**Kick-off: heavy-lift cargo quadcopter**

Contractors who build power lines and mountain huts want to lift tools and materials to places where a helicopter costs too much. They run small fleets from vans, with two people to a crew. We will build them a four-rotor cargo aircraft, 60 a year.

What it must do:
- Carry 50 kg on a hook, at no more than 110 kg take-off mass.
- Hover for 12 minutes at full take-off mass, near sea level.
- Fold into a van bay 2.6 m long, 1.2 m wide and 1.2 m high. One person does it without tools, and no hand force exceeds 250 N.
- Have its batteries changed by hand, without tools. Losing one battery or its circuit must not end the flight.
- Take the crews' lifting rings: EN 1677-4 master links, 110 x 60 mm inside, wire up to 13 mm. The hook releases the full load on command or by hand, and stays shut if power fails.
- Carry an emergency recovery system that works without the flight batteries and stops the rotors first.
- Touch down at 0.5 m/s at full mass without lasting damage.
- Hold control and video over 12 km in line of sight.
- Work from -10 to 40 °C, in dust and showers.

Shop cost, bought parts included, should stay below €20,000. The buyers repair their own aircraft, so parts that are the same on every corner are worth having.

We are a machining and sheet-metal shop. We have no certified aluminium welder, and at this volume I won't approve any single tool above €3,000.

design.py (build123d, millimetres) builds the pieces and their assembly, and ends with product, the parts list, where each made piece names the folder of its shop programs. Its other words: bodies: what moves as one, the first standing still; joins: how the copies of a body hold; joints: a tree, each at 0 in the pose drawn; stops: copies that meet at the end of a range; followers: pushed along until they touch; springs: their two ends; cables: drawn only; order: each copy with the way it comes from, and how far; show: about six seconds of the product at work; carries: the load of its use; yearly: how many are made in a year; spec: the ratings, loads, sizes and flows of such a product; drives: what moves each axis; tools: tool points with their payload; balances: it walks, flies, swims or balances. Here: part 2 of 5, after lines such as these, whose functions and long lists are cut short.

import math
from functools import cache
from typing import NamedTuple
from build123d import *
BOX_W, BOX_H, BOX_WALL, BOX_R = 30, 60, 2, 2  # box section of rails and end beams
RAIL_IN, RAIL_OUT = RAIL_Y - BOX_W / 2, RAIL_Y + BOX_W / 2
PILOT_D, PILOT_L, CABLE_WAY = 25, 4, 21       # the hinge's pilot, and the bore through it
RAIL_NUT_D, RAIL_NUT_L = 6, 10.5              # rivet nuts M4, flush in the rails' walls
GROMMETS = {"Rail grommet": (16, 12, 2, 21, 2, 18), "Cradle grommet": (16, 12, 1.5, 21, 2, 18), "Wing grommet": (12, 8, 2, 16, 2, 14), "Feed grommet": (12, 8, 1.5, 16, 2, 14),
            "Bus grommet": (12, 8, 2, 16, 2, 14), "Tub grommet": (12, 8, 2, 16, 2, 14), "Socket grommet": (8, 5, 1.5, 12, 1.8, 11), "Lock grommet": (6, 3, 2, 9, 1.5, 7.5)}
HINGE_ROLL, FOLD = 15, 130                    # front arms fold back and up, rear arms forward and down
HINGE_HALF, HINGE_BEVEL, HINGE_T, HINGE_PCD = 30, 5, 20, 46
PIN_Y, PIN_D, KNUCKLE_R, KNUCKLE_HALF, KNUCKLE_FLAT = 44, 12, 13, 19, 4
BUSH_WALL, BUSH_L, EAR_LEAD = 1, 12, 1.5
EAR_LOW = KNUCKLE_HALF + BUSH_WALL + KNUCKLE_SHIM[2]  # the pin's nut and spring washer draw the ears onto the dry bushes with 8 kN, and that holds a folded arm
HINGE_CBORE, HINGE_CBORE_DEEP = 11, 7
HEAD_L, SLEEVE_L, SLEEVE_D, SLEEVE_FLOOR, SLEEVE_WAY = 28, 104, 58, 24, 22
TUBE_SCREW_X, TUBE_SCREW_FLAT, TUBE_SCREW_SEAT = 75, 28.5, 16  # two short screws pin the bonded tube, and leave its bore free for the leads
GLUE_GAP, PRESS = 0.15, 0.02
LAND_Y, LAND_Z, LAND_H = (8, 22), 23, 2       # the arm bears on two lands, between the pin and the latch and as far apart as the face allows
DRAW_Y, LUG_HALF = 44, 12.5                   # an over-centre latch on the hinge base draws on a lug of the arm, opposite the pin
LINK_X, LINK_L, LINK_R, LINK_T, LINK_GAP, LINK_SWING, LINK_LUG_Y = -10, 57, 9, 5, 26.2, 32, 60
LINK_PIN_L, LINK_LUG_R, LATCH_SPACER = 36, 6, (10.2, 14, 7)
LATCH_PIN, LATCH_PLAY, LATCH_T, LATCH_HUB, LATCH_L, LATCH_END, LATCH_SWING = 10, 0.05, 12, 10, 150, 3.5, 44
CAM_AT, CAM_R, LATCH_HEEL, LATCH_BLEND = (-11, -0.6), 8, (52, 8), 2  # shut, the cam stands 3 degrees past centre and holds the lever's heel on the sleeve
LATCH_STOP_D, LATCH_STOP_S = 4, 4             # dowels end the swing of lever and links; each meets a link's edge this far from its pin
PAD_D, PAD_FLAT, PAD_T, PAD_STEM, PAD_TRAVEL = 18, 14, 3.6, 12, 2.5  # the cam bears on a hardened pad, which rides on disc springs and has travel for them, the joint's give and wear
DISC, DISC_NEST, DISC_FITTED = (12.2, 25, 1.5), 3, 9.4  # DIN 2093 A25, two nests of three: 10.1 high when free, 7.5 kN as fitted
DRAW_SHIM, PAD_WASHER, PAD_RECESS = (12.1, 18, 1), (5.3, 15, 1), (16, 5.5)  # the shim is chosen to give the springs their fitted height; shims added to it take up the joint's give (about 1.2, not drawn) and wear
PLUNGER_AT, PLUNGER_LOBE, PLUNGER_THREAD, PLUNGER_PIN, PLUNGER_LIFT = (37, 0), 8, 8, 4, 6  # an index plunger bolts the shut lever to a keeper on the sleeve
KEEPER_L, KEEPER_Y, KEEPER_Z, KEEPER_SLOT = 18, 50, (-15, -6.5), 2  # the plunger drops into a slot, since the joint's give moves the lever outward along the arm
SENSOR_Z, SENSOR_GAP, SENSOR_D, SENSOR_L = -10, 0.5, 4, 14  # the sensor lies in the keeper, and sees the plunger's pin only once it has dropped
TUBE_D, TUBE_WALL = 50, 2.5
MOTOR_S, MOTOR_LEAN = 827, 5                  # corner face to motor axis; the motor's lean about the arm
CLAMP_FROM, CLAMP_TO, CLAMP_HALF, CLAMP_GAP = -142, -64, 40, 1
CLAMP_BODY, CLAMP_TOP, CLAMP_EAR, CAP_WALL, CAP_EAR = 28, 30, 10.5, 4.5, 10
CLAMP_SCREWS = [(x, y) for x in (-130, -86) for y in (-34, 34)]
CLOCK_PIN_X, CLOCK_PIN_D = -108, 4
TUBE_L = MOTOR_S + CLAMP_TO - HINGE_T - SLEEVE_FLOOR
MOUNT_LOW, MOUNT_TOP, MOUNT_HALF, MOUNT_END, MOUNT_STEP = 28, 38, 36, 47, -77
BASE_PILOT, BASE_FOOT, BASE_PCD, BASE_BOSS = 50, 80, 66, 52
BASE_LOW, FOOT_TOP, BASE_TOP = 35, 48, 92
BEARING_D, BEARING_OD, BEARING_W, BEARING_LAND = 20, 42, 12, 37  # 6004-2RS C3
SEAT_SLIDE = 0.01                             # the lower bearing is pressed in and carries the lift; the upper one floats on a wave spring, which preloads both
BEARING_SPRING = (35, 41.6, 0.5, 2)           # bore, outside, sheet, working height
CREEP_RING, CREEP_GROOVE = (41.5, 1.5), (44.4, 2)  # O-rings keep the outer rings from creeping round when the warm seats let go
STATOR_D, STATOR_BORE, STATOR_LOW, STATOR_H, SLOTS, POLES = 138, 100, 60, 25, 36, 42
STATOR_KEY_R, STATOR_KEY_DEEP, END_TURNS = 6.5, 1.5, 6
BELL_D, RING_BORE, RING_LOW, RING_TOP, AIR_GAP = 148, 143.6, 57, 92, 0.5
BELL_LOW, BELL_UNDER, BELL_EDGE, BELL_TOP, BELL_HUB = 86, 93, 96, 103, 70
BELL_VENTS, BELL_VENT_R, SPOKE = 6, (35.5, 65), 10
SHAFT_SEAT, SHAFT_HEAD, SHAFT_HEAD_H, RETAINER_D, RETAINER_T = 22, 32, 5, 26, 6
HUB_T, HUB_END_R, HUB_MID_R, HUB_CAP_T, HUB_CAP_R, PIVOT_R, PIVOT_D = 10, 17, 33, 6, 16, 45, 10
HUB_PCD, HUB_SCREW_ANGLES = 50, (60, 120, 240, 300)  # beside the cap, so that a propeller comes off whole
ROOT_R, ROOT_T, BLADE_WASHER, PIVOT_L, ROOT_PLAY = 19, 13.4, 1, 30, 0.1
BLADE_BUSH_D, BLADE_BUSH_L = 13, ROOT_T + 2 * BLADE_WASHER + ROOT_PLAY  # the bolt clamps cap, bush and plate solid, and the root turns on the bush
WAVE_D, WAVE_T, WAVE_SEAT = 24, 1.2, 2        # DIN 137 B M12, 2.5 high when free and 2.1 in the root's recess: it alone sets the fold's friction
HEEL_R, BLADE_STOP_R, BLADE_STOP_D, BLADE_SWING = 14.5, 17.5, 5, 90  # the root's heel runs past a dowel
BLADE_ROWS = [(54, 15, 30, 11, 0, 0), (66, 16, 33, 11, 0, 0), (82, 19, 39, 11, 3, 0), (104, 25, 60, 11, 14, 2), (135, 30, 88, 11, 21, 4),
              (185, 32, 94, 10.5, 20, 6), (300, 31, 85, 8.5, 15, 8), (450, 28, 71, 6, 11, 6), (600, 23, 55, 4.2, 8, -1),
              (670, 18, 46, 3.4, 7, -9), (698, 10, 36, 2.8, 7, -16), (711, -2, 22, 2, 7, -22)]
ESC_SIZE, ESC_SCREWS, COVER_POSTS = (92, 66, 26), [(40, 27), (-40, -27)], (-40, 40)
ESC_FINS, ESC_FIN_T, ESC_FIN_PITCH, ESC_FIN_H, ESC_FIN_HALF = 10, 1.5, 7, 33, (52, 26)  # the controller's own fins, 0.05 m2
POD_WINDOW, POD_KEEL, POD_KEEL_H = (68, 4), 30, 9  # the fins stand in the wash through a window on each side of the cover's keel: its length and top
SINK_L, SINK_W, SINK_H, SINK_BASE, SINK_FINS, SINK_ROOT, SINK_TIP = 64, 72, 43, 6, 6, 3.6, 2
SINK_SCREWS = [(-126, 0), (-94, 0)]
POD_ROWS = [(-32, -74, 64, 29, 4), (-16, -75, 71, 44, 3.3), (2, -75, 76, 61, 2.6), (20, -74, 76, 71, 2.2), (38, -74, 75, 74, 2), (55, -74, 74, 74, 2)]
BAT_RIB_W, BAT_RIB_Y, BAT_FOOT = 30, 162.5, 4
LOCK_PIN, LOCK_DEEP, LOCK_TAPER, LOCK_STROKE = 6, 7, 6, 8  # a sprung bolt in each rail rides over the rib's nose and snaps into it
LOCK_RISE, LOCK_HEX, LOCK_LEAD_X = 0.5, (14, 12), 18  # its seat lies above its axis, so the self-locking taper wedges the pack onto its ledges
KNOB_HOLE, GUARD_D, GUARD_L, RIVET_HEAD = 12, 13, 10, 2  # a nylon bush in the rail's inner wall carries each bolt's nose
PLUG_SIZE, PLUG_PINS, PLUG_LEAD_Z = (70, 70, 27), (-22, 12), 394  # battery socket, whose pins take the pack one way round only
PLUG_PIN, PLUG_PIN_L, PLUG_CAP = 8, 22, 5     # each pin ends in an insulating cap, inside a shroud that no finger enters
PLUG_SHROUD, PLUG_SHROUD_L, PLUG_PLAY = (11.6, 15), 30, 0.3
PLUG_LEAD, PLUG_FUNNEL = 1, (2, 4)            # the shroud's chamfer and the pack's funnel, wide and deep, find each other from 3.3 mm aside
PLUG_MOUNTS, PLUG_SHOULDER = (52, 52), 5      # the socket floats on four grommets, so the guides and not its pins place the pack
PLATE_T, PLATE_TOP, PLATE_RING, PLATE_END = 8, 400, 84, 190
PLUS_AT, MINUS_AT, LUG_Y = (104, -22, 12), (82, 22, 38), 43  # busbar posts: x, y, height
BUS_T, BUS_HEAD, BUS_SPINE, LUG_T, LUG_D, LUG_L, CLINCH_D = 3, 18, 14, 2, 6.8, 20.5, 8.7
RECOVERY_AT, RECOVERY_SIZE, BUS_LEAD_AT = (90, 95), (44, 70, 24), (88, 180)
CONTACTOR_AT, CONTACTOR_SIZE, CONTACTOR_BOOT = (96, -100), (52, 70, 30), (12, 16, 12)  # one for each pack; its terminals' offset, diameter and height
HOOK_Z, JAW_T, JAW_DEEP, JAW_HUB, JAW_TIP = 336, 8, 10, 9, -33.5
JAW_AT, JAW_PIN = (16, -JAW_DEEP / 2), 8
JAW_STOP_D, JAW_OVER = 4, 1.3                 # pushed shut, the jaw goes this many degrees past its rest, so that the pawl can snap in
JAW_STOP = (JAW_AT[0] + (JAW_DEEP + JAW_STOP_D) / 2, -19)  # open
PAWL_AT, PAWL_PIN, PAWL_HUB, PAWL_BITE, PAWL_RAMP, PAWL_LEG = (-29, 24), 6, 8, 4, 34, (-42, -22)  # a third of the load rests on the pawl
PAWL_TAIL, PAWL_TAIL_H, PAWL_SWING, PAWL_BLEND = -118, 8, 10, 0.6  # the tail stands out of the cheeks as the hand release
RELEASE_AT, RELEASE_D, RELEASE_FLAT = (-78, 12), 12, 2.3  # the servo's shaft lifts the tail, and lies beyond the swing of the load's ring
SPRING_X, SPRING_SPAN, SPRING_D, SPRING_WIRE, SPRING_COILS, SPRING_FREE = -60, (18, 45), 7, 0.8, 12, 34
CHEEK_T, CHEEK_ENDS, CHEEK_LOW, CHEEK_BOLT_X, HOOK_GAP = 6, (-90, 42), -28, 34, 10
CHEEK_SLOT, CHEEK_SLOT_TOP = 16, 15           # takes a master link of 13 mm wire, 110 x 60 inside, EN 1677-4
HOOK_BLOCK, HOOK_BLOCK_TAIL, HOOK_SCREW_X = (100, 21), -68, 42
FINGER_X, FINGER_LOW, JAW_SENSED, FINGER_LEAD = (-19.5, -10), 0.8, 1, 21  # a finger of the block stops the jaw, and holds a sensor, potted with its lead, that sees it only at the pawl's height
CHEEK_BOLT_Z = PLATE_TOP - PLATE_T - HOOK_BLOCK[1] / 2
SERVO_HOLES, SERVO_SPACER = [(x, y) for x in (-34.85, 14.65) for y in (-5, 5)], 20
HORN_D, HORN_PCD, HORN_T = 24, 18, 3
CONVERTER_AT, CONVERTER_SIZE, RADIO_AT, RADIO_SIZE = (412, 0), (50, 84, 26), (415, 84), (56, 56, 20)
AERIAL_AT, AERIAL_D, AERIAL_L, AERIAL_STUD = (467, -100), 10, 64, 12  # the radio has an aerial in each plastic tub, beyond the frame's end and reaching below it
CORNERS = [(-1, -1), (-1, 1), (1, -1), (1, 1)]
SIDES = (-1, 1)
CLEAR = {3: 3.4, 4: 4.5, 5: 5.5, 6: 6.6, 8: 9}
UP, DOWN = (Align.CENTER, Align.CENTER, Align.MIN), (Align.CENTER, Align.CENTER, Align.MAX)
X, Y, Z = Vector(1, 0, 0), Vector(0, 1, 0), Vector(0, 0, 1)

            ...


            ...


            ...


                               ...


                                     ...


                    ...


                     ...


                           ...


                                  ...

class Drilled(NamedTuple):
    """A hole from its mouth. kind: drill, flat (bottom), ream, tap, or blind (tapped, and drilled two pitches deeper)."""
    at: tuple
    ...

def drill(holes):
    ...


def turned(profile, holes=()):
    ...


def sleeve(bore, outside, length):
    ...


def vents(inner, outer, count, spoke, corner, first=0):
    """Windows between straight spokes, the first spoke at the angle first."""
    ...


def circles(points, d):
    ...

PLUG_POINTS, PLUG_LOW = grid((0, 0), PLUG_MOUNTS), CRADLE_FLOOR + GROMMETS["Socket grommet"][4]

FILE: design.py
def make_battery_socket():
    with BuildPart() as socket:
        with BuildSketch():
            RectangleRounded(*PLUG_SIZE[:2], 6)
        extrude(amount=PLUG_SIZE[2])
        with Locations(*((0, y, PLUG_SIZE[2]) for y in PLUG_PINS)):
            r, (inner, outer), tip = PLUG_PIN / 2, (d / 2 for d in PLUG_SHROUD), PLUG_PIN_L + PLUG_CAP
            add(turned([(0, 0), (r, 0), (r, PLUG_PIN_L), (r - 1.5, tip), (0, tip)]))
            add(turned([(inner, 0), (outer, 0), (outer, PLUG_SHROUD_L - 2 * PLUG_LEAD), (outer - PLUG_LEAD, PLUG_SHROUD_L), (inner, PLUG_SHROUD_L)]))
        drill([Drilled((*p, 0), Z, 4, 10) for p in PLUG_POINTS])
    return socket.part


def make_socket_screw(): return shoulder_screw(5, PLUG_SHOULDER, 4, 8, 9, 4)


LOCK_TOP, LOCK_MOUTH = RIVET_HEAD + LOCK_HEX[1], BAT_RIB_Y - RAIL_OUT  # from the rail's outer face


def make_lock_body():
    """Set in thread locker, it stays in the rail."""
    with BuildPart() as body:
        with BuildSketch(Plane.XY.offset(RIVET_HEAD)):
            RegularPolygon(LOCK_HEX[0] / 2, 6, major_radius=False, rotation=30)
        extrude(amount=LOCK_HEX[1])
        with Locations((0, 0, RIVET_HEAD)):
            Cylinder(5, BOX_W + RIVET_HEAD, align=DOWN)
        Hole(LOCK_PIN / 2 + 0.03)
    return body.part


def make_lock_knob():
    """Pulled and twisted, it rests open while the pack is lifted out; its sensor bars arming until it is home again."""
    r, tip = LOCK_PIN / 2, LOCK_MOUTH - LOCK_DEEP
    with BuildPart() as knob:
        with BuildSketch(Plane.XY.offset(LOCK_TOP + 7)) as star:
            Circle(25)
            with PolarLocations(28, 7):
                Circle(7.5, mode=Mode.SUBTRACT)
            fillet(star.vertices(), 3)
        extrude(amount=17)
        add(turned([(0, tip), (r - LOCK_DEEP * tan(LOCK_TAPER), tip), (r, LOCK_MOUTH), (r, LOCK_TOP), (9, LOCK_TOP), (9, LOCK_TOP + 7), (0, LOCK_TOP + 7)]))
    return knob.part


# Rivet nuts are drawn as sold; once set, their necks fold to a collar behind the wall
def make_rivet_nut(): return turned([(5.5, RIVET_HEAD), (9.5, RIVET_HEAD), (9.5, 0), (6.5, 0), (6.5, -20), (5, -20), (5, -10), (5.5, -10)])
def make_rail_nut(): return turned([(2.35, 0), (RAIL_NUT_D / 2 + 0.5, 0), (RAIL_NUT_D / 2, -0.5), (RAIL_NUT_D / 2, -RAIL_NUT_L), (2, -RAIL_NUT_L), (2, 4.5 - RAIL_NUT_L), (2.35, 4.5 - RAIL_NUT_L)])


# ================================================================ power distribution
def bus_lugs(post): return [(s * post[0], t * LUG_Y) for s, t in CORNERS]
def bus_holes(post): return [Drilled((*p, BUS_T), -Z, CLINCH_D, BUS_T) for p in bus_lugs(post)]


def busbar(post):
    with BuildPart() as bar:
        with BuildSketch() as outline:
            Rectangle(2 * post[0], BUS_SPINE)
            with Locations((-post[0], 0), (post[0], 0)):
                Rectangle(BUS_HEAD, 2 * LUG_Y + BUS_HEAD)
            fillet(outline.vertices(), 3)
            circles([(s * post[0], post[1]) for s in SIDES], CLEAR[6])
        extrude(amount=BUS_T)
        drill(bus_holes(post))
    return bar.part


def make_plus_busbar(): return busbar(PLUS_AT)
def make_minus_busbar(): return busbar(MINUS_AT)
def feed_through(h): return turned([(0, -16), (8, -16), (8, 0), (10.5, 0), (10.5, 4), (9, 6), (9, h), (3, h), (3, h - 11), (0, h - 11)])
def make_plus_post(): return feed_through(PLUS_AT[2])
def make_minus_post(): return feed_through(MINUS_AT[2])
def make_clinch_nut(): return turned([(3, -0.9), (CLINCH_D / 2, -0.9), (CLINCH_D / 2, 0), (5.5, 0), (5.5, 4), (3, 4)])


def make_grommet(name):
    hole, bore, panel, across, lip, behind = GROMMETS[name]
    with BuildPart() as grommet:
        Cylinder(across / 2, lip, align=UP)
        fillet(grommet.edges().filter_by(GeomType.CIRCLE), 0.4 * lip)
        with Locations((0, 0, -panel)):
            Cone(behind / 2 - 1.2, behind / 2, lip, align=DOWN)
        Cylinder(hole / 2, panel, align=DOWN)
        Hole(bore / 2)
    return grommet.part


def make_cable_lug():
    with BuildPart() as lug:
        with BuildSketch():
            with Locations((3, 0)):
                SlotOverall(17, 11)
            Circle(3.2, mode=Mode.SUBTRACT)
        extrude(amount=LUG_T)
        with Locations(Plane((9, 0, LUG_D / 2), z_dir=X)):
            Cylinder(LUG_D / 2, LUG_L - 9, align=UP)
    return lug.part


def module(size, screws):
    """A cased unit that hangs under z = 0 by M4 screws."""
    with BuildPart() as case:
        with BuildSketch():
            RectangleRounded(*size[:2], 4)
        extrude(amount=-size[2])
        chamfer(case.edges().group_by(Axis.Z)[0], 1.5)
        drill([Drilled((*p, 0), -Z, 4, 9) for p in screws])
    return case.part


def module_screws(size, at=(0, 0)): return pair(at, size[1] - 14)
def make_recovery_unit(): return module(RECOVERY_SIZE, module_screws(RECOVERY_SIZE))
def make_converter(): return module(CONVERTER_SIZE, module_screws(CONVERTER_SIZE))
def make_radio(): return module(RADIO_SIZE, module_screws(RADIO_SIZE))
def aerial(length): return turned([(0, -length), (3, -length), (4, 1.5 - length), (AERIAL_D / 2, -12), (AERIAL_D / 2, 0), (3, 0), (3, AERIAL_STUD), (0, AERIAL_STUD)])


def make_contactor():
    with BuildPart() as contactor:
        add(module(CONTACTOR_SIZE, module_screws(CONTACTOR_SIZE)))
        with Locations(*((s * CONTACTOR_BOOT[0], 0, -CONTACTOR_SIZE[2]) for s in SIDES)):  # the terminals, in their boots
            Cylinder(CONTACTOR_BOOT[1] / 2, CONTACTOR_BOOT[2], align=DOWN)
    return contactor.part


# ================================================================ cargo hook
HOOK_TOP = PLATE_TOP - PLATE_T - HOOK_Z
BLOCK_LOW, FINGER_MID, CHEEK_BOLTS = HOOK_TOP - HOOK_BLOCK[1], sum(FINGER_X) / 2, [(s * CHEEK_BOLT_X, CHEEK_BOLT_Z - HOOK_Z) for s in SIDES]
HOOK_BLOCK_HOLES = [*(Drilled((s * HOOK_SCREW_X, HOOK_TOP, HOOK_GAP / 2), -Y, 6, 15.5, "blind") for s in SIDES), *(Drilled((*p, HOOK_GAP), -Z, CLEAR[5], HOOK_GAP) for p in CHEEK_BOLTS),
                    Drilled((SPRING_X, BLOCK_LOW, HOOK_GAP / 2), Y, SPRING_D + 0.5, SPRING_SPAN[1] - BLOCK_LOW),
                    Drilled((FINGER_MID, FINGER_LOW, HOOK_GAP / 2), Y, SENSOR_D + 0.1, FINGER_LEAD + 3), Drilled((FINGER_MID, FINGER_LEAD, HOOK_GAP), -Z, 5, HOOK_GAP)]
SERVO_POINTS = [(RELEASE_AT[0] + y, RELEASE_AT[1] - x) for x, y in SERVO_HOLES]  # the servo stands upright; the load's ring swings 70 degrees before it comes near
CHEEK_HOLES = [Drilled((*RELEASE_AT, CHEEK_T), -Z, RELEASE_D + 2 * BUSH_WALL, CHEEK_T, "ream", 0.5),
               *(Drilled((*p, CHEEK_T), -Z, d - PRESS, CHEEK_T, "ream") for p, d in ((JAW_AT, JAW_PIN), (PAWL_AT, PAWL_PIN), (JAW_STOP, JAW_STOP_D))),
               *(Drilled((*p, CHEEK_T), -Z, 3, CHEEK_T, "tap") for p in SERVO_POINTS)]
JAW_HOLES, PAWL_HOLES = ([Drilled((*p, JAW_T), -Z, d + 0.1, JAW_T, "ream", 0.5)] for p, d in ((JAW_AT, JAW_PIN), (PAWL_AT, PAWL_PIN)))
PAWL_R, TAIL_LOW = PAWL_AT[1] + JAW_DEEP, RELEASE_AT[1] - RELEASE_FLAT


def make_hook_block():
    left, right = FINGER_X
    with BuildPart() as block:
        with BuildSketch() as outline:
            Polygon((HOOK_BLOCK_TAIL, BLOCK_LOW), (left, BLOCK_LOW), (left, FINGER_LOW), (right, FINGER_LOW), (right, BLOCK_LOW), (HOOK_BLOCK[0] / 2, BLOCK_LOW),
                    (HOOK_BLOCK[0] / 2, HOOK_TOP), (HOOK_BLOCK_TAIL, HOOK_TOP), align=None)
            fillet(outline.vertices().filter_by(lambda v: v.Y > BLOCK_LOW - 1), 2)
        extrude(amount=HOOK_GAP)
        drill(HOOK_BLOCK_HOLES)
    return block.part


def make_hook_cheek():
    (back, front), top, slot, throat, heel, chin = CHEEK_ENDS, HOOK_TOP - 1, CHEEK_SLOT / 2, -JAW_DEEP - 4, JAW_STOP[1] - 8, RELEASE_AT[1] - 20
    with BuildPart() as cheek:
        with BuildSketch() as outline:
            Polygon((front, top), (back, top), (back, chin), (-58, chin), (-48, CHEEK_LOW), (-18, CHEEK_LOW), (-slot, throat), (slot, throat), (15, heel), (30, heel), (front, 5), align=None)
            fillet(outline.vertices().filter_by(lambda v: abs(v.X) > slot + 1), 4)
            with Locations((0, CHEEK_SLOT_TOP - 20)):
                SlotOverall(40, CHEEK_SLOT, rotation=90, mode=Mode.SUBTRACT)  # the load's ring goes up here
            circles([*CHEEK_BOLTS, (FINGER_MID, FINGER_LEAD)], CLEAR[5])
        extrude(amount=CHEEK_T)
        drill(CHEEK_HOLES)
    return cheek.part


def make_hook_jaw():
    """A beam whose tip rests on the pawl. Let go, it falls open; pushed up, it latches itself."""
    with BuildPart() as jaw:
        with BuildSketch() as outline:
            Polygon((JAW_TIP, 0), (JAW_TIP, -JAW_DEEP), (PAWL_AT[0], -JAW_DEEP), (PAWL_AT[0], 0), align=None)
            with Locations(PAWL_AT):
                Circle(PAWL_R, mode=Mode.INTERSECT)
            Polygon((PAWL_AT[0], 0), (PAWL_AT[0], -JAW_DEEP), (JAW_AT[0], -JAW_DEEP), (JAW_AT[0], 0), align=None)
            fillet(near(outline.vertices(), (JAW_TIP, 0)), 5)
            with Locations(JAW_AT):
                Circle(JAW_HUB)
            fillet(outline.vertices().filter_by(lambda v: 0 < v.X < JAW_AT[0] and -JAW_DEEP - 0.1 < v.Y < 0.1), 3)
        extrude(amount=JAW_T)
        drill(JAW_HOLES)
    return jaw.part


def make_hook_pawl():
    """The ledge is an arc about the pivot, so no load turns the pawl; the jaw lifts it by the ramp under the ledge. 25 N on the tail free 50 kg, even dry."""
    (back, low), inside, nose, land, top = PAWL_LEG, JAW_TIP - 1, JAW_TIP + PAWL_BITE, -JAW_DEEP - 1, TAIL_LOW + PAWL_TAIL_H
    with BuildPart() as pawl:
        with BuildSketch() as outline:
            Polygon((inside, 0), (inside, land), (nose, land), (nose, 0), align=None)
            with Locations(PAWL_AT):
                Circle(PAWL_R + 0.05, mode=Mode.SUBTRACT)  # room for both coats
            Polygon((back, low), (nose - (land - low) * tan(PAWL_RAMP), low), (nose, land), (inside, land), (inside, TAIL_LOW), PAWL_AT, (SPRING_X - 9, SPRING_SPAN[0] + 3),
                    (RELEASE_AT[0], top), (PAWL_TAIL, top), (PAWL_TAIL, TAIL_LOW), (back, TAIL_LOW), align=None)
            fillet(near(outline.vertices(), (back, low), (back, TAIL_LOW), (PAWL_TAIL, top), (PAWL_TAIL, TAIL_LOW)), 3)
            with Locations(PAWL_AT):
                Circle(PAWL_HUB)
            with Locations((SPRING_X, SPRING_SPAN[0] + 5)):  # the spring's seat
                Rectangle(SPRING_D + 1.5, 10, mode=Mode.SUBTRACT)
            offset(amount=PAWL_BLEND)  # out and in again rounds the inside corners
            offset(amount=-PAWL_BLEND)
        extrude(amount=JAW_T)
        drill(PAWL_HOLES)
    return pawl.part


def make_pawl_spring(): return sleeve(SPRING_D - 2 * SPRING_WIRE, SPRING_D, SPRING_SPAN[1] - SPRING_SPAN[0])


HOOK_FACE = HOOK_GAP / 2 + CHEEK_T            # a cheek's outer face
SERVO_EARS = HOOK_FACE + SERVO_SPACER + 2.5   # underside of the servo's ears
HORN_FACE = SERVO_EARS - 16.6
HOOK_FLANGE, RELEASE_R, RELEASE_NOTCH = HORN_FACE - 3, RELEASE_D / 2 - 0.025, HOOK_GAP + 1
HOOK_SHAFT_PROFILE = [(0, -HOOK_FACE), (RELEASE_R - 0.5, -HOOK_FACE), (RELEASE_R, 0.5 - HOOK_FACE), (RELEASE_R, HOOK_FLANGE), (HORN_D / 2, HOOK_FLANGE), (HORN_D / 2, HORN_FACE), (0, HORN_FACE)]
HORN_SCREWS = ring_of(HORN_PCD, 2, 0)
HOOK_SHAFT_HOLES = [Drilled((*p, HORN_FACE), -Z, CLEAR[3], 4) for p in HORN_SCREWS]


def make_hook_shaft():
    """The pawl's tail lies in the notch, free to rise without the servo; a quarter turn lifts it."""
    with BuildPart() as shaft:
        add(turned(HOOK_SHAFT_PROFILE, HOOK_SHAFT_HOLES))
        span((-RELEASE_D, RELEASE_D), (-RELEASE_D, RELEASE_FLAT), (-RELEASE_NOTCH / 2, RELEASE_NOTCH / 2), Mode.SUBTRACT)
    return shaft.part


def make_servo_case():
    with BuildPart() as case:
        with Locations((-10.1, 0, -26.7)):
            Box(40.4, 20, 36.7, align=UP)
        with BuildSketch():
            with Locations((-10.1, 0)):
                RectangleRounded(56.5, 20, 1.5)
            circles(SERVO_HOLES, CLEAR[3])
        extrude(amount=2.5)
        with Locations((0, 0, 10)):
            Cylinder(6.5, 1.6, align=UP)
        drill([Drilled((0, 0, 11.6), -Z, 6, 4)])
    return case.part


def make_servo_horn():
    return turned([(0, 7.7), (2.95, 7.7), (2.95, 12), (4.5, 12), (4.5, 16.6 - HORN_T), (HORN_D / 2, 16.6 - HORN_T), (HORN_D / 2, 16.6), (0, 16.6)],
                  [Drilled((*p, 16.6), -Z, 3, HORN_T) for p in ring_of(HORN_PCD, 2, 90)])


def flanged_bush(d, length, rim):
    r = d / 2 + BUSH_WALL
    return turned([(d / 2, BUSH_WALL), (rim / 2, BUSH_WALL), (rim / 2, 0), (r, 0), (r, BUSH_WALL - length), (d / 2, BUSH_WALL - length)])


# ================================================================ arm hinge: x along the arm from the parting, the pin on +y
HINGE_SCREWS = ring_of(HINGE_PCD)
SPIGOT = Drilled((-HINGE_T - PILOT_L, 0, 0), X, PILOT_D - 0.06, PILOT_L, lead=0.5)
LINK_AT, LATCH_AT = (LINK_X, -DRAW_Y), (LINK_X + LINK_L, -DRAW_Y)
LINK_STOP_AT = polar(LINK_R + LATCH_STOP_D / 2, -90 - LINK_SWING, polar(LATCH_STOP_S, -LINK_SWING, LINK_AT))
LINK_LUG_HALF = LINK_GAP / 2 - 0.1
HINGE_HOLES = [
    Drilled((0, 0, 0), -X, CABLE_WAY, HINGE_T + PILOT_L, lead=1),
    *(Drilled((0, *p), -X, CLEAR[6], HINGE_T) for p in HINGE_SCREWS),
    *(Drilled((0, *p), -X, HINGE_CBORE, HINGE_CBORE_DEEP, "flat") for p in HINGE_SCREWS),
    Drilled((0, PIN_Y, HINGE_HALF), -Z, PIN_D, 2 * HINGE_HALF, "ream", 0.5),
    Drilled((*LINK_AT, LINK_LUG_HALF), -Z, LATCH_PIN + 0.1, 2 * LINK_LUG_HALF, "ream", 0.5),
    Drilled((*LINK_STOP_AT, LINK_LUG_HALF), -Z, LATCH_STOP_D - PRESS, 2 * LINK_LUG_HALF, "ream")]


def hinge_section():
    with BuildSketch() as section:
        Rectangle(2 * HINGE_HALF, 2 * HINGE_HALF)
        chamfer(section.vertices().group_by(Axis.X)[0], HINGE_BEVEL)
    return section.sketch


def knuckle_end(side):
    """The round about the pin, with a short flat where it meets the parting face."""
    with BuildSketch() as end:
        with Locations((0, PIN_Y)):
            Circle(KNUCKLE_R)
        Polygon((0, PIN_Y), (0, PIN_Y - KNUCKLE_R), (side * KNUCKLE_FLAT, PIN_Y - KNUCKLE_R), polar(KNUCKLE_R, side * 2 * math.degrees(math.atan(KNUCKLE_FLAT / KNUCKLE_R)) - 90, (0, PIN_Y)), align=None)
    return end.sketch


def make_hinge_base():
    reach = PIN_Y - HINGE_HALF  # from the pin to the side of the sleeve's head, which lands on the ears' flat when folded
    land = polar(reach, FOLD - 90, (0, PIN_Y))
    with BuildPart() as base:
        extrude(Plane.YZ * hinge_section(), amount=-HINGE_T)
        for t in SIDES:
            with BuildSketch(Plane.XY.offset(t * EAR_LOW)):
                add(knuckle_end(1))
                Polygon((-HINGE_T, HINGE_HALF), (0, HINGE_HALF), (0, PIN_Y), polar(KNUCKLE_R, FOLD - 90, (0, PIN_Y)), polar(3, FOLD, land),
                        polar(13, FOLD, land), (-12, PIN_Y + 11), (-HINGE_T, PIN_Y - 4), align=None)
            extrude(amount=t * (HINGE_HALF - EAR_LOW))
            with BuildSketch(Plane.XZ):  # leads the knuckle between the ears
                Polygon((KNUCKLE_R - EAR_LEAD, t * EAR_LOW), (KNUCKLE_R, t * EAR_LOW), (KNUCKLE_R, t * (EAR_LOW + EAR_LEAD)), align=None)
            extrude(amount=PIN_Y + KNUCKLE_R, dir=Y, mode=Mode.SUBTRACT)
        with BuildSketch() as lug:  # the latch's links hang here
            Polygon((0, -HINGE_HALF), (-HINGE_T, -HINGE_HALF), (-HINGE_T, -LINK_LUG_Y), (0, -LINK_LUG_Y), align=None)
            fillet(lug.vertices().group_by(Axis.Y)[0], LINK_LUG_R)
        extrude(amount=LINK_LUG_HALF, both=True)
        with Locations(Plane(SPIGOT.at, z_dir=X)):
            Cylinder(SPIGOT.d / 2, SPIGOT.depth, align=UP)
        chamfer(base.edges().group_by(Axis.X)[0], SPIGOT.lead)
        drill(HINGE_HOLES)
    return base.part


PAD_FACE = LATCH_AT[0] + CAM_AT[0] - CAM_R
DISC_SEAT = PAD_FACE - PAD_T - DISC_FITTED
LUG_BACK, KEEPER_X = DISC_SEAT - DRAW_SHIM[2], LATCH_AT[0] + PLUNGER_AT[0] + KEEPER_SLOT / 2
PAD_END, SENSOR_Y = LAND_H + PAD_RECESS[1] - PAD_TRAVEL, PLUNGER_PIN / 2 + SENSOR_GAP - DRAW_Y
TUBE_BORE = Drilled((SLEEVE_L, 0, 0), -X, TUBE_D + 2 * GLUE_GAP, SLEEVE_L - SLEEVE_FLOOR, lead=0.7)
SLEEVE_BORE = Drilled((LAND_H, 0, 0), X, SLEEVE_WAY, SLEEVE_FLOOR - LAND_H, lead=2)  # the hose slides here
KNUCKLE_LEAD = Drilled((0, PIN_Y, -KNUCKLE_HALF), Z, PIN_D + 2 * BUSH_WALL, 1, lead=1)  # room for the fillet under a bush's flange
PAD_HOLES = [Drilled((LAND_H, -DRAW_Y, 0), X, PAD_STEM, LUG_BACK - LAND_H, "ream"), Drilled((LAND_H, -DRAW_Y, 0), X, *PAD_RECESS, "flat")]
KEEPER_HOLE = Drilled((KEEPER_X, -DRAW_Y, KEEPER_Z[1]), -Z, PLUNGER_PIN + 0.3, KEEPER_Z[1] - KEEPER_Z[0])  # milled out to the slot
SLEEVE_HOLES = [
    Drilled((0, PIN_Y, KNUCKLE_HALF), -Z, KNUCKLE_LEAD.d, 2 * KNUCKLE_HALF, "ream", KNUCKLE_LEAD.lead),
    *(Drilled((TUBE_SCREW_X, 0, t * TUBE_SCREW_FLAT), Z * -t, 5, TUBE_SCREW_FLAT - TUBE_D / 2 + 0.5, "tap") for t in SIDES),
    KEEPER_HOLE,
    Drilled((KEEPER_X, -KEEPER_Y, SENSOR_Z), Y, SENSOR_D + 0.1, KEEPER_Y - TUBE_D / 2 + 4)]

def make_root_sleeve():
    with BuildPart() as root:
        extrude(Plane.YZ * hinge_section(), amount=HEAD_L)
        with BuildSketch(Plane.YZ.offset(HEAD_L)) as barrel:  # a rib runs along it, of which the keeper is left standing
            Circle(SLEEVE_D / 2)
            Polygon((0, 0), (-SLEEVE_D / 2, 0), (-SLEEVE_D / 2, KEEPER_Z[1]), (-KEEPER_Y, KEEPER_Z[1]), (-KEEPER_Y, KEEPER_Z[0]), (0, KEEPER_Z[0]), align=None)
            fillet(near(barrel.vertices(), (-TUBE_D / 2, KEEPER_Z[0])), 10)
        extrude(amount=SLEEVE_L - HEAD_L)
        for x in ((HEAD_L, KEEPER_X - KEEPER_L / 2), (KEEPER_X + KEEPER_L / 2, SLEEVE_L)):
            span(x, (-KEEPER_Y, -SLEEVE_D / 2), (-HINGE_HALF, 0), Mode.SUBTRACT)
        span((LAND_H, LUG_BACK), (-DRAW_Y - LUG_HALF, -HINGE_HALF), (-LUG_HALF, LUG_HALF))
        span((LAND_H, LUG_BACK), (LINK_R - DRAW_Y, -HINGE_HALF), (-LINK_GAP / 2 - LINK_T, LINK_GAP / 2 + LINK_T))  # the links shut against this step
        with BuildSketch():
            add(knuckle_end(-1))
            Polygon((0, HINGE_HALF), (HEAD_L, HINGE_HALF), (HEAD_L, HINGE_HALF + 1), polar(KNUCKLE_R, 40, (0, PIN_Y)), (0, PIN_Y), align=None)
        extrude(amount=KNUCKLE_HALF, both=True)
        span((0, LAND_H), (-HINGE_HALF, PIN_Y - KNUCKLE_R), (-HINGE_HALF, HINGE_HALF), Mode.SUBTRACT)
        for t in SIDES:
            span((0, LAND_H), LAND_Y, sorted((t * LAND_Z, t * HINGE_HALF)))
        with Locations(*((TUBE_SCREW_X, 0, t * (TUBE_SCREW_FLAT + 2)) for t in SIDES)):
            Box(TUBE_SCREW_SEAT, 30, 4, mode=Mode.SUBTRACT)
        drill([TUBE_BORE, SLEEVE_BORE, KNUCKLE_LEAD, *PAD_HOLES, *SLEEVE_HOLES])
        with BuildSketch(Plane(KEEPER_HOLE.at)):
            SlotCenterToCenter(KEEPER_SLOT, KEEPER_HOLE.d)
        extrude(amount=-KEEPER_HOLE.depth, mode=Mode.SUBTRACT)
    return root.part


PIN_FIT, PIN_HEAD, PIN_THREAD_L = PIN_D - 0.05, (18, 3), 14  # ground so before its nickel
PIN_GRIP = 2 * HINGE_HALF - 0.5
PIN_PROFILE = [(0, -PIN_GRIP - PIN_THREAD_L), (3, -PIN_GRIP - PIN_THREAD_L), (4, 1 - PIN_GRIP - PIN_THREAD_L), (4, -PIN_GRIP - 2), (3.1, -PIN_GRIP - 2), (3.1, -PIN_GRIP),
               (PIN_FIT / 2 - 0.6, -PIN_GRIP), (PIN_FIT / 2, 0.6 - PIN_GRIP), (PIN_FIT / 2, 0), (PIN_HEAD[0] / 2, 0), (PIN_HEAD[0] / 2, PIN_HEAD[1]), (0, PIN_HEAD[1])]
PIN_FLATS = 15


def make_hinge_pin():
    with BuildPart() as pin:
        add(turned(PIN_PROFILE))
        with Locations(*((s * (PIN_FLATS / 2 + 2), 0, 0) for s in SIDES)):  # spanner flats
            Box(4, 20, PIN_HEAD[1], align=UP, mode=Mode.SUBTRACT)
    return pin.part


LATCH_STOP_AT = polar(LINK_R + LATCH_STOP_D / 2, LATCH_SWING - 90, polar(-LATCH_STOP_S, LATCH_SWING))
LATCH_HOLES = [Drilled((0, 0, LATCH_T), -Z, LATCH_PIN + 2 * BUSH_WALL, LATCH_T, "ream", 0.5), Drilled((*PLUNGER_AT, LATCH_T), -Z, PLUNGER_THREAD, LATCH_T, "tap"),
               Drilled((*LATCH_STOP_AT, LATCH_T), -Z, LATCH_STOP_D - PRESS, LATCH_T, "ream"), Drilled((LATCH_L - 6, 0, LATCH_T), -Z, 6.6, LATCH_T)]  # the last takes a warning tag
LINK_HOLES = [Drilled((x, 0, LINK_T), -Z, LATCH_PIN - PRESS, LINK_T, "ream", 0.3) for x in (0, LINK_L)]


def make_latch():
    """210 N on the lever, its cam greased, draw 7.5 kN. At full thrust a front arm opens with 172 N m, which leaves 16.8 kN on the lands: they stay shut
    to 445 N m of lift, against 352 (rear arms: 620 against 391)."""
    (heel_x, heel_w), reach = LATCH_HEEL, DRAW_Y - SLEEVE_D / 2
    with BuildPart() as latch:
        with BuildSketch():
            Polygon(*mirrored([(LATCH_L - 6, LATCH_END), (heel_x, 5), (0, 7)]), align=None)
            Polygon((heel_x - heel_w, 0), (heel_x + heel_w, 0), (heel_x + heel_w / 4, reach), (heel_x - heel_w / 4, reach), align=None)
            for at, r in ((CAM_AT, CAM_R), ((0, 0), LATCH_HUB), (LATCH_STOP_AT, 5), (PLUNGER_AT, PLUNGER_LOBE), ((LATCH_L - 6, 0), 6)):
                with Locations(at):
                    Circle(r)
            with Locations(Rot(0, 0, 90 + LATCH_SWING) * Pos(reach - 0.4, 0)):  # the cam's idle side passes the sleeve
                Rectangle(CAM_R, 4 * CAM_R, align=(Align.MIN, Align.CENTER), mode=Mode.SUBTRACT)
            offset(amount=LATCH_BLEND)  # out and in again rounds the inside corners
            offset(amount=-LATCH_BLEND)
        extrude(amount=LATCH_T)
        drill(LATCH_HOLES)
    return latch.part


def make_latch_link():
    with BuildPart() as link:
        with BuildSketch():
            with Locations((LINK_L / 2, 0)):
                SlotCenterToCenter(LINK_L, 2 * LINK_R)
        extrude(amount=LINK_T)
        drill(LINK_HOLES)
    return link.part


PAD_R, PAD_L = (PAD_STEM - LATCH_PLAY) / 2, PAD_FACE - PAD_END
PAD_PROFILE = [(0, -PAD_L), (PAD_R - 0.5, -PAD_L), (PAD_R, 0.5 - PAD_L), (PAD_R, -PAD_T), (PAD_D / 2, -PAD_T), (PAD_D / 2, -1), (PAD_FLAT / 2, 0), (0, 0)]
PAD_TAP = Drilled((0, 0, -PAD_L), Z, 5, 11, "blind")  # a screw and washer keep the pad in the lug while the latch is open


def make_thrust_pad(): return turned(PAD_PROFILE, [PAD_TAP])


def make_disc_springs():
    """Two nests, rim to rim, drawn as one piece"""
    (bore, outside, sheet), mid = DISC, DISC_FITTED / 2
    nest = DISC_NEST * sheet
    return turned([(bore / 2, 0), (outside / 2, mid - nest), (outside / 2, mid + nest), (bore / 2, DISC_FITTED), (bore / 2, DISC_FITTED - nest), (outside / 2 - 1, mid), (bore / 2, nest)])


def shoulder_screw(d, length, thread, thread_l, head, head_h):
    with BuildPart() as screw:
        Cylinder(thread / 2, thread_l, align=DOWN)
        Cylinder(d / 2, length, align=UP)
        with Locations((0, 0, length)):
            Cylinder(head / 2, head_h, align=UP)
        with BuildSketch(Plane.XY.offset(length + head_h)):
            RegularPolygon(d / 4, 6, major_radius=False)
        extrude(amount=-0.6 * head_h, mode=Mode.SUBTRACT)
    return screw.part


def make_blade_bolt(): return shoulder_screw(PIVOT_D, PIVOT_L, 8, 13, 16, 7)


PLUNGER_NOSE, PLUNGER_HEX = LATCH_T - 0.5, 9  # below and above the latch's face


def make_plunger_body():
    with BuildPart() as body:
        Cylinder(PLUNGER_THREAD / 2, PLUNGER_NOSE, align=DOWN)
        with BuildSketch():
            RegularPolygon(5, 6, major_radius=False)
        extrude(amount=PLUNGER_HEX)
        Hole(PLUNGER_PIN / 2 + 0.03)
    return body.part


def make_plunger_pin():
    tip, r, knob = -PLUNGER_NOSE - PLUNGER_LIFT, PLUNGER_PIN / 2, PLUNGER_HEX
    return turned([(0, tip), (r - 0.4, tip), (r, tip + 0.4), (r, knob), (5, knob), (5, knob + 5), (8, knob + 8), (8, knob + 11), (6, knob + 13), (0, knob + 13)])


def rod(d, length): return turned([(0, 0), (0.4 * d, 0), (d / 2, 0.1 * d), (d / 2, length - 0.1 * d), (0.4 * d, length), (0, length)])


TUBE_CLOCKS = [*(180 + s * (HINGE_ROLL + MOTOR_LEAN) for s in SIDES), *(s * (HINGE_ROLL - MOTOR_LEAN) for s in SIDES)]  # one tube serves all arms


def make_arm_tube():
    with BuildPart() as tube:
        with BuildSketch(Plane.YZ):
            Circle(TUBE_D / 2)
            Circle(TUBE_D / 2 - TUBE_WALL, mode=Mode.SUBTRACT)
        extrude(amount=TUBE_L)
        ways = [Vector(0, sin(a), cos(a)) for a in TUBE_CLOCKS]
        drill([Drilled((TUBE_SCREW_X - SLEEVE_FLOOR, 0, TUBE_D / 2), -Z, 5.1, TUBE_D),
               *(Drilled((KEEPER_X - SLEEVE_FLOOR, s * TUBE_D / 2, -s * SENSOR_Z), Y * -s, SENSOR_D, 8) for s in SIDES),  # for the sensor's lead
               *(Drilled(X * (TUBE_L + CLOCK_PIN_X - CLAMP_TO) + w * (TUBE_D / 2), -w, CLOCK_PIN_D + 0.1, 5) for w in ways)])
    return tube.part


# ================================================================ motor pod: x outward, z up the motor's axis from the tube's
MOTOR_SEAT = Drilled((0, 0, MOUNT_TOP), -Z, BASE_PILOT, MOUNT_TOP - MOUNT_LOW, lead=0.5)
MOUNT_HOLES = [
    *(Drilled((*p, CLAMP_EAR), -Z, CLEAR[5], CLAMP_EAR) for p in CLAMP_SCREWS),
    *(Drilled((*p, MOUNT_LOW), Z, CLEAR[6], MOUNT_TOP - MOUNT_LOW) for p in ring_of(BASE_PCD)),
    *(Drilled((*p, MOUNT_LOW), Z, 11.5, 4, "flat") for p in ring_of(BASE_PCD)),
    *(Drilled((*p, MOUNT_LOW), Z, 4, MOUNT_TOP - MOUNT_LOW, "tap") for p in ESC_SCREWS),
    *(Drilled((*p, CLAMP_TOP), -Z, 4, CLAMP_TOP - TUBE_D / 2 + 1, "tap") for p in SINK_SCREWS)]


def make_motor_mount():
    with BuildPart() as mount:
        span((CLAMP_FROM, CLAMP_TO), (-CLAMP_HALF, CLAMP_HALF), (CLAMP_GAP / 2, CLAMP_EAR))
        span((CLAMP_FROM, CLAMP_TO), (-CLAMP_BODY, CLAMP_BODY), (CLAMP_EAR, CLAMP_TOP))
        with BuildSketch(Plane.XY.offset(MOUNT_LOW)) as tongue:
            Polygon(*mirrored([(MOUNT_END, MOUNT_HALF), (-46, MOUNT_HALF), (CLAMP_TO + 4, CLAMP_BODY), (MOUNT_STEP, CLAMP_BODY)]), align=None)
            fillet(tongue.vertices().group_by(Axis.X)[-1], 8)
            fillet(near(tongue.vertices(), *((CLAMP_TO + 4, s * CLAMP_BODY) for s in SIDES)), 12)
        extrude(amount=MOUNT_TOP - MOUNT_LOW)
        drill([Drilled((CLAMP_FROM, 0, 0), X, TUBE_D, CLAMP_TO - CLAMP_FROM), MOTOR_SEAT, *MOUNT_HOLES])
    return mount.part


CAP_LOW = -TUBE_D / 2 - CAP_WALL
CAP_HOLES = [*(Drilled((*p, -CLAMP_GAP / 2), -Z, 5, CAP_EAR, "tap") for p in CLAMP_SCREWS), Drilled((CLOCK_PIN_X, 0, CAP_LOW), Z, CLOCK_PIN_D - PRESS, CAP_WALL + 1, "ream")]


def cap_section():
    with BuildSketch() as section:
        Circle(-CAP_LOW)
        Rectangle(2 * CLAMP_HALF, 2 * CAP_EAR + CLAMP_GAP)
        fillet(section.vertices().filter_by(lambda v: abs(v.Y) > 1), 1)
        Circle(TUBE_D / 2, mode=Mode.SUBTRACT)
        split(bisect_by=Plane.XZ.offset(CLAMP_GAP / 2))
    return section.sketch


def make_clamp_cap():
    with BuildPart() as cap:
        extrude(Plane.YZ.offset(CLAMP_FROM) * cap_section(), amount=CLAMP_TO - CLAMP_FROM, dir=X)
        drill(CAP_HOLES)
    return cap.part


SINK_HOLES = [Drilled((x, y, CLAMP_TOP), Z, CLEAR[4], SINK_BASE + 1) for x, y in SINK_SCREWS]


def sink_section():
    pitch = (SINK_W - SINK_ROOT) / (SINK_FINS - 1)
    with BuildSketch() as section:
        with Locations((0, CLAMP_TOP + SINK_BASE / 2)):
            Rectangle(SINK_W, SINK_BASE)
        for k in range(SINK_FINS):
            y, top = (k - (SINK_FINS - 1) / 2) * pitch, CLAMP_TOP + SINK_H - 6 * (k in (0, SINK_FINS - 1))
            Polygon((y - SINK_ROOT / 2, CLAMP_TOP + SINK_BASE), (y + SINK_ROOT / 2, CLAMP_TOP + SINK_BASE), (y + SINK_TIP / 2, top), (y - SINK_TIP / 2, top), align=None)
        fillet(section.vertices().filter_by(lambda v: abs(v.X) < SINK_W / 2 - 0.1 or v.Y < CLAMP_TOP + 1), 0.8)
    return section.sketch


def make_heat_sink():
    with BuildPart() as sink:
        extrude(Plane.YZ.offset(CLAMP_FROM) * sink_section(), amount=SINK_L, dir=X)
        drill(SINK_HOLES)
    return sink.part


STATOR_TOP = STATOR_LOW + STATOR_H
BASE_LOWER = [(BASE_PILOT / 2 - 0.53, BASE_LOW), (BASE_PILOT / 2 - 0.03, BASE_LOW + 0.5), (BASE_PILOT / 2 - 0.03, MOUNT_TOP), (BASE_FOOT / 2, MOUNT_TOP),
              (BASE_FOOT / 2, FOOT_TOP + 4), (STATOR_BORE / 2 - 4, STATOR_LOW - 3), (STATOR_BORE / 2 + 2, STATOR_LOW - 3)]
BASE_UPPER = [(STATOR_BORE / 2 + 2, STATOR_LOW), (STATOR_BORE / 2 - 0.03, STATOR_LOW), (STATOR_BORE / 2 - 0.03, STATOR_TOP - 0.7), (STATOR_BORE / 2 - 0.73, STATOR_TOP),
              (BASE_BOSS / 2, STATOR_TOP), (BASE_BOSS / 2, BASE_TOP - 0.5), (BASE_BOSS / 2 - 0.5, BASE_TOP)]
SEAT_R, SLIDE_R = (BEARING_OD - PRESS) / 2, (BEARING_OD + SEAT_SLIDE) / 2
SPRING_FLOOR, CREEP_Z = BASE_TOP - BEARING_W - BEARING_SPRING[3], (BASE_LOW + BEARING_W / 2, BASE_TOP - BEARING_W / 2)
BASE_UPPER_SEAT = [(SLIDE_R + 0.5, BASE_TOP), (SLIDE_R, BASE_TOP - 0.5), (SLIDE_R, SPRING_FLOOR), (BEARING_LAND / 2, SPRING_FLOOR)]
BASE_LOWER_SEAT = [(BEARING_LAND / 2, BASE_LOW + BEARING_W), (SEAT_R, BASE_LOW + BEARING_W), (SEAT_R, BASE_LOW + 0.5), (SEAT_R + 0.5, BASE_LOW)]
BASE_HOLES = [Drilled((*p, FOOT_TOP), -Z, 6, FOOT_TOP - MOUNT_TOP, "tap") for p in ring_of(BASE_PCD)]
STATOR_KEY_AT = (STATOR_BORE / 2 - STATOR_KEY_DEEP + STATOR_KEY_R, 0)


def make_motor_base():
    with BuildPart() as base:
        add(turned(BASE_LOWER + BASE_UPPER + BASE_UPPER_SEAT + BASE_LOWER_SEAT))
        with Locations(*((0, 0, z) for z in CREEP_Z)):
            Cylinder(CREEP_GROOVE[0] / 2, CREEP_GROOVE[1], mode=Mode.SUBTRACT)
        extrude(Plane.XY.offset(FOOT_TOP) * vents(BASE_BOSS / 2 + 0.5, STATOR_BORE / 2 - 3.5, 4, 7, 6.5), amount=BASE_TOP, mode=Mode.SUBTRACT)
        drill([Drilled((*STATOR_KEY_AT, STATOR_LOW), Z, 2 * STATOR_KEY_R, STATOR_H), *BASE_HOLES])  # the stator's key lies in this groove
    return base.part


def bearing_ring(bore, outside, ball, mode):
    """The row of balls is drawn as one bead on the outer ring, and runs in the inner ring's race"""
    with BuildPart() as ring:
        add(sleeve(bore, outside, BEARING_W))
        with Locations((0, 0, BEARING_W / 2)):
            Torus((BEARING_D + BEARING_OD) / 4, ball / 2, mode=mode)
    return ring.part


def make_bearing_outer(): return bearing_ring(27.6, BEARING_OD, 5.2, Mode.ADD)
def make_bearing_inner(): return bearing_ring(BEARING_D, 27, 5.4, Mode.SUBTRACT)


def waved(bore, outside, sheet, high):
    rims = [Edge.make_spline([(*polar(d / 2, a), (high - sheet) * (1 + cos(3 * a)) / 2) for a in range(0, 360, 10)], periodic=True) for d in (bore, outside)]
    with BuildPart() as spring:
        extrude(Face.make_surface_from_curves(*rims), amount=sheet, dir=Z)
    return spring.part


def make_bearing_spring(): return waved(*BEARING_SPRING)
def make_wave_washer(): return waved(BLADE_BUSH_D, WAVE_D, WAVE_T, WAVE_SEAT + ROOT_PLAY)


def make_creep_ring():
    with BuildPart() as ring:
        Torus(sum(CREEP_RING) / 2, CREEP_RING[1] / 2)
    return ring.part


def make_stator_core():
    with BuildPart() as core:
        with BuildSketch(Plane.XY.offset(STATOR_LOW)):
            with PolarLocations(STATOR_D / 2 - 8, SLOTS):
                Rectangle(15, 4)
            with PolarLocations(STATOR_D / 2 - 0.9, SLOTS):
                Rectangle(1.5, 9)
            Circle(STATOR_BORE / 2 + 4)
            with Locations(STATOR_KEY_AT):
                Circle(STATOR_KEY_R)
            with BuildSketch(mode=Mode.SUBTRACT):
                Circle(STATOR_BORE / 2)
                circles([STATOR_KEY_AT], 2 * STATOR_KEY_R - 0.1)
            Circle(STATOR_D / 2, mode=Mode.INTERSECT)
        extrude(amount=STATOR_H)
    return core.part


def make_stator_winding():
    with BuildPart() as winding:
        with Locations((0, 0, STATOR_LOW - END_TURNS)):
            with PolarLocations(STATOR_D / 2 - 8.5, SLOTS):
                Box(11, 8.6, STATOR_H + 2 * END_TURNS - 1, align=UP)
            add(sleeve(STATOR_BORE + 12, STATOR_BORE + 22, 2))
        add(make_stator_core(), mode=Mode.SUBTRACT)
    return winding.part


def make_magnet_ring():
    thick = (RING_BORE - STATOR_D) / 2 - AIR_GAP
    with BuildPart() as ring:
        add(Pos(0, 0, RING_LOW) * sleeve(RING_BORE, BELL_D, RING_TOP - RING_LOW))
        with Locations((0, 0, STATOR_LOW)):
            with PolarLocations((RING_BORE - thick) / 2 + 0.2, POLES):
                Box(thick + 0.4, 8.6, STATOR_H, align=UP)
    return ring.part


BELL_OUTSIDE = [(RING_BORE / 2 - 0.55, BELL_LOW), (RING_BORE / 2 - 0.05, BELL_LOW + 0.5), (RING_BORE / 2 - 0.05, RING_TOP), (BELL_D / 2, RING_TOP)]
BELL_CROWN = [(BELL_D / 2, BELL_EDGE - 1), (BELL_D / 2 - 1.5, BELL_EDGE + 0.5), (BELL_HUB / 2, BELL_TOP), (SHAFT_SEAT / 2 + 0.5, BELL_TOP)]
BELL_INSIDE = [(SHAFT_SEAT / 2, BELL_TOP - 0.5), (SHAFT_SEAT / 2, BELL_UNDER), (STATOR_D / 2 + 0.5, BELL_UNDER), (STATOR_D / 2 + 0.5, BELL_LOW)]
HUB_SCREWS = [polar(HUB_PCD / 2, a) for a in HUB_SCREW_ANGLES]
BELL_HOLES = [Drilled((*p, BELL_TOP), -Z, 6, BELL_TOP - BELL_UNDER, "tap") for p in HUB_SCREWS]


def make_bell():
    with BuildPart() as bell:
        add(turned(BELL_OUTSIDE + BELL_CROWN + BELL_INSIDE, BELL_HOLES))
        extrude(Plane.XY.offset(BELL_LOW) * vents(*BELL_VENT_R, BELL_VENTS, SPOKE, 7, 30), amount=BELL_TOP, mode=Mode.SUBTRACT)
    return bell.part


SHAFT_END, SHAFT_FIT, SHAFT_PRESS, SHAFT_TAP = BASE_LOW + 0.5, BEARING_D + 0.01, SHAFT_SEAT + 0.06, 18
SHAFT_PROFILE = [(0, SHAFT_END), (SHAFT_FIT / 2 - 0.6, SHAFT_END), (SHAFT_FIT / 2, SHAFT_END + 0.6), (SHAFT_FIT / 2, BELL_UNDER + 0.7), (SHAFT_PRESS / 2 - 0.4, BELL_UNDER + 0.7),
                 (SHAFT_PRESS / 2, BELL_UNDER + 1.5), (SHAFT_PRESS / 2, BELL_TOP), (SHAFT_HEAD / 2 - 0.03, BELL_TOP), (SHAFT_HEAD / 2 - 0.03, BELL_TOP + SHAFT_HEAD_H - 0.6),
                 (SHAFT_HEAD / 2 - 0.63, BELL_TOP + SHAFT_HEAD_H), (0, BELL_TOP + SHAFT_HEAD_H)]
SHAFT_HOLES = [Drilled((0, 0, SHAFT_END), Z, 8, SHAFT_TAP, "blind"), Drilled((0, 0, BELL_TOP + SHAFT_HEAD_H), -Z, 12, 44)]
SPACER_D, SPACER_L = (BEARING_D + 0.2, BEARING_D + 4.5), BASE_TOP - BASE_LOW - 2 * BEARING_W
RETAINER_PROFILE = [(CLEAR[8] / 2, 0), (RETAINER_D / 2, 0), (RETAINER_D / 2, -RETAINER_T), (9, -RETAINER_T), (CLEAR[8] / 2, 4.5 - RETAINER_T)]


def make_motor_shaft(): return turned(SHAFT_PROFILE, SHAFT_HOLES)
def make_bearing_spacer(): return sleeve(*SPACER_D, SPACER_L)
def make_retainer(): return turned(RETAINER_PROFILE)


PIVOTS = [(s * PIVOT_R, 0) for s in (1, -1)]
HUB_HOLES = [*(Drilled((*p, HUB_T), -Z, PIVOT_D + 0.03, HUB_T, "ream", 0.5) for p in PIVOTS), *(Drilled((s * (PIVOT_R - BLADE_STOP_R), 0, HUB_T), -Z, BLADE_STOP_D - PRESS, HUB_T, "ream") for s in SIDES),
             *(Drilled((*p, HUB_T), -Z, CLEAR[6], HUB_T) for p in HUB_SCREWS)]
HUB_BORE = Drilled((0, 0, HUB_T), -Z, SHAFT_HEAD, HUB_T)
HUB_CAP_HOLES = [Drilled((*p, HUB_CAP_T), -Z, PIVOT_D + 0.03, HUB_CAP_T, "ream") for p in PIVOTS]


def make_hub_plate():
    lean = math.degrees(math.acos((HUB_MID_R - HUB_END_R) / PIVOT_R))
    side = [polar(HUB_END_R, lean, PIVOTS[0]), polar(HUB_MID_R, lean)]
    with BuildPart() as hub:
        with BuildSketch():
            Circle(HUB_MID_R)
            with Locations(*PIVOTS):
                Circle(HUB_END_R)
            Polygon(*mirrored([*side, *((-x, y) for x, y in reversed(side))]), align=None)
        extrude(amount=HUB_T)
        drill([HUB_BORE, *HUB_HOLES])
    return hub.part


def make_hub_cap():
    with BuildPart() as cap:
        with BuildSketch():
            SlotCenterToCenter(2 * PIVOT_R, 2 * HUB_CAP_R)
        extrude(amount=HUB_CAP_T)
        drill(HUB_CAP_HOLES)
    return cap.part


def blade(hand):
    """hand 1 turns anticlockwise, seen from above."""
    sections = []
    for r, nose, chord, thick, pitch, high in BLADE_ROWS:
        camber = 0.035 * chord * min(pitch / 7, 1)

        def point(f, side):
            along, up = f * chord, 4 * camber * f * (1 - f) + side * thick * 1.3 * math.sqrt(f) * (1 - f)
            return (r - PIVOT_R, hand * (nose - along * cos(pitch) + up * sin(pitch)), high - along * sin(pitch) + up * cos(pitch))
        steps = (0, 0.03, 0.12, 0.3, 0.55, 0.8, 1)
        sections.append(Wire([Edge.make_spline([point(f, side) for f in steps], parameters=list(range(7))) for side in SIDES]))
    with BuildPart() as piece:
        add(Solid.make_loft(sections))
        with BuildSketch():
            Circle(ROOT_R)
            split(bisect_by=Plane.YZ.offset(BLADE_STOP_D / 2))
            Circle(HEEL_R)
        extrude(amount=ROOT_T / 2, both=True)
        Hole(BLADE_BUSH_D / 2)
        drill([Drilled((0, 0, ROOT_T / 2), -Z, WAVE_D + 0.4, WAVE_SEAT, "flat")])
    return piece.part


BLADE_BUSH = (PIVOT_D + 0.1, BLADE_BUSH_D - 0.06)


def make_blade_bush(): return sleeve(*BLADE_BUSH, BLADE_BUSH_L)
def make_blade_washer(): return sleeve(BLADE_BUSH_D + 0.2, 2 * HEEL_R - 1, BLADE_WASHER)
def make_blade_ccw(): return blade(1)
def make_blade_cw(): return blade(-1)


ESC_LOW = MOUNT_LOW - ESC_SIZE[2]


def make_speed_controller():
    with BuildPart() as esc:
        with BuildSketch(Plane.XY.offset(MOUNT_LOW)):
            RectangleRounded(*ESC_SIZE[:2], 6)
            circles(ESC_SCREWS, CLEAR[4])
        extrude(amount=-ESC_SIZE[2])
        for k in range(ESC_FINS):
            with BuildSketch(Plane.YZ.shift_origin((0, 0, ESC_LOW)).offset((k - (ESC_FINS - 1) / 2) * ESC_FIN_PITCH)):
                half = [(POD_KEEL / 2 + 1.5, POD_KEEL_H - ESC_FIN_H), (POD_KEEL / 2 + 1.5, -ESC_FIN_H), (ESC_FIN_HALF[1], -ESC_FIN_H), (ESC_FIN_HALF[0], 0)]
                Polygon(*half, *((-y, z) for y, z in reversed(half)), align=None)
            extrude(amount=ESC_FIN_T / 2, both=True)
        drill([Drilled((x, 0, ESC_LOW), Z, 3, 11) for x in COVER_POSTS])
    return esc.part


def pod_skin(inset):
    sections = []
    for z, inner, outer, half, n in POD_ROWS:
        wall = inset * (1.25 if z < 10 else 1)
        a, b = (outer - inner) / 2 - wall, half - wall
        bend = lambda v: math.copysign(abs(v) ** (2 / n), v)
        points = [((inner + outer) / 2 + a * bend(-cos(t)), b * bend(sin(t)), z) for t in range(0, 360, 15)]
        sections.append(Wire([Edge.make_spline(points, periodic=True, parameters=list(range(len(points) + 1)))]))
    return Solid.make_loft(sections)
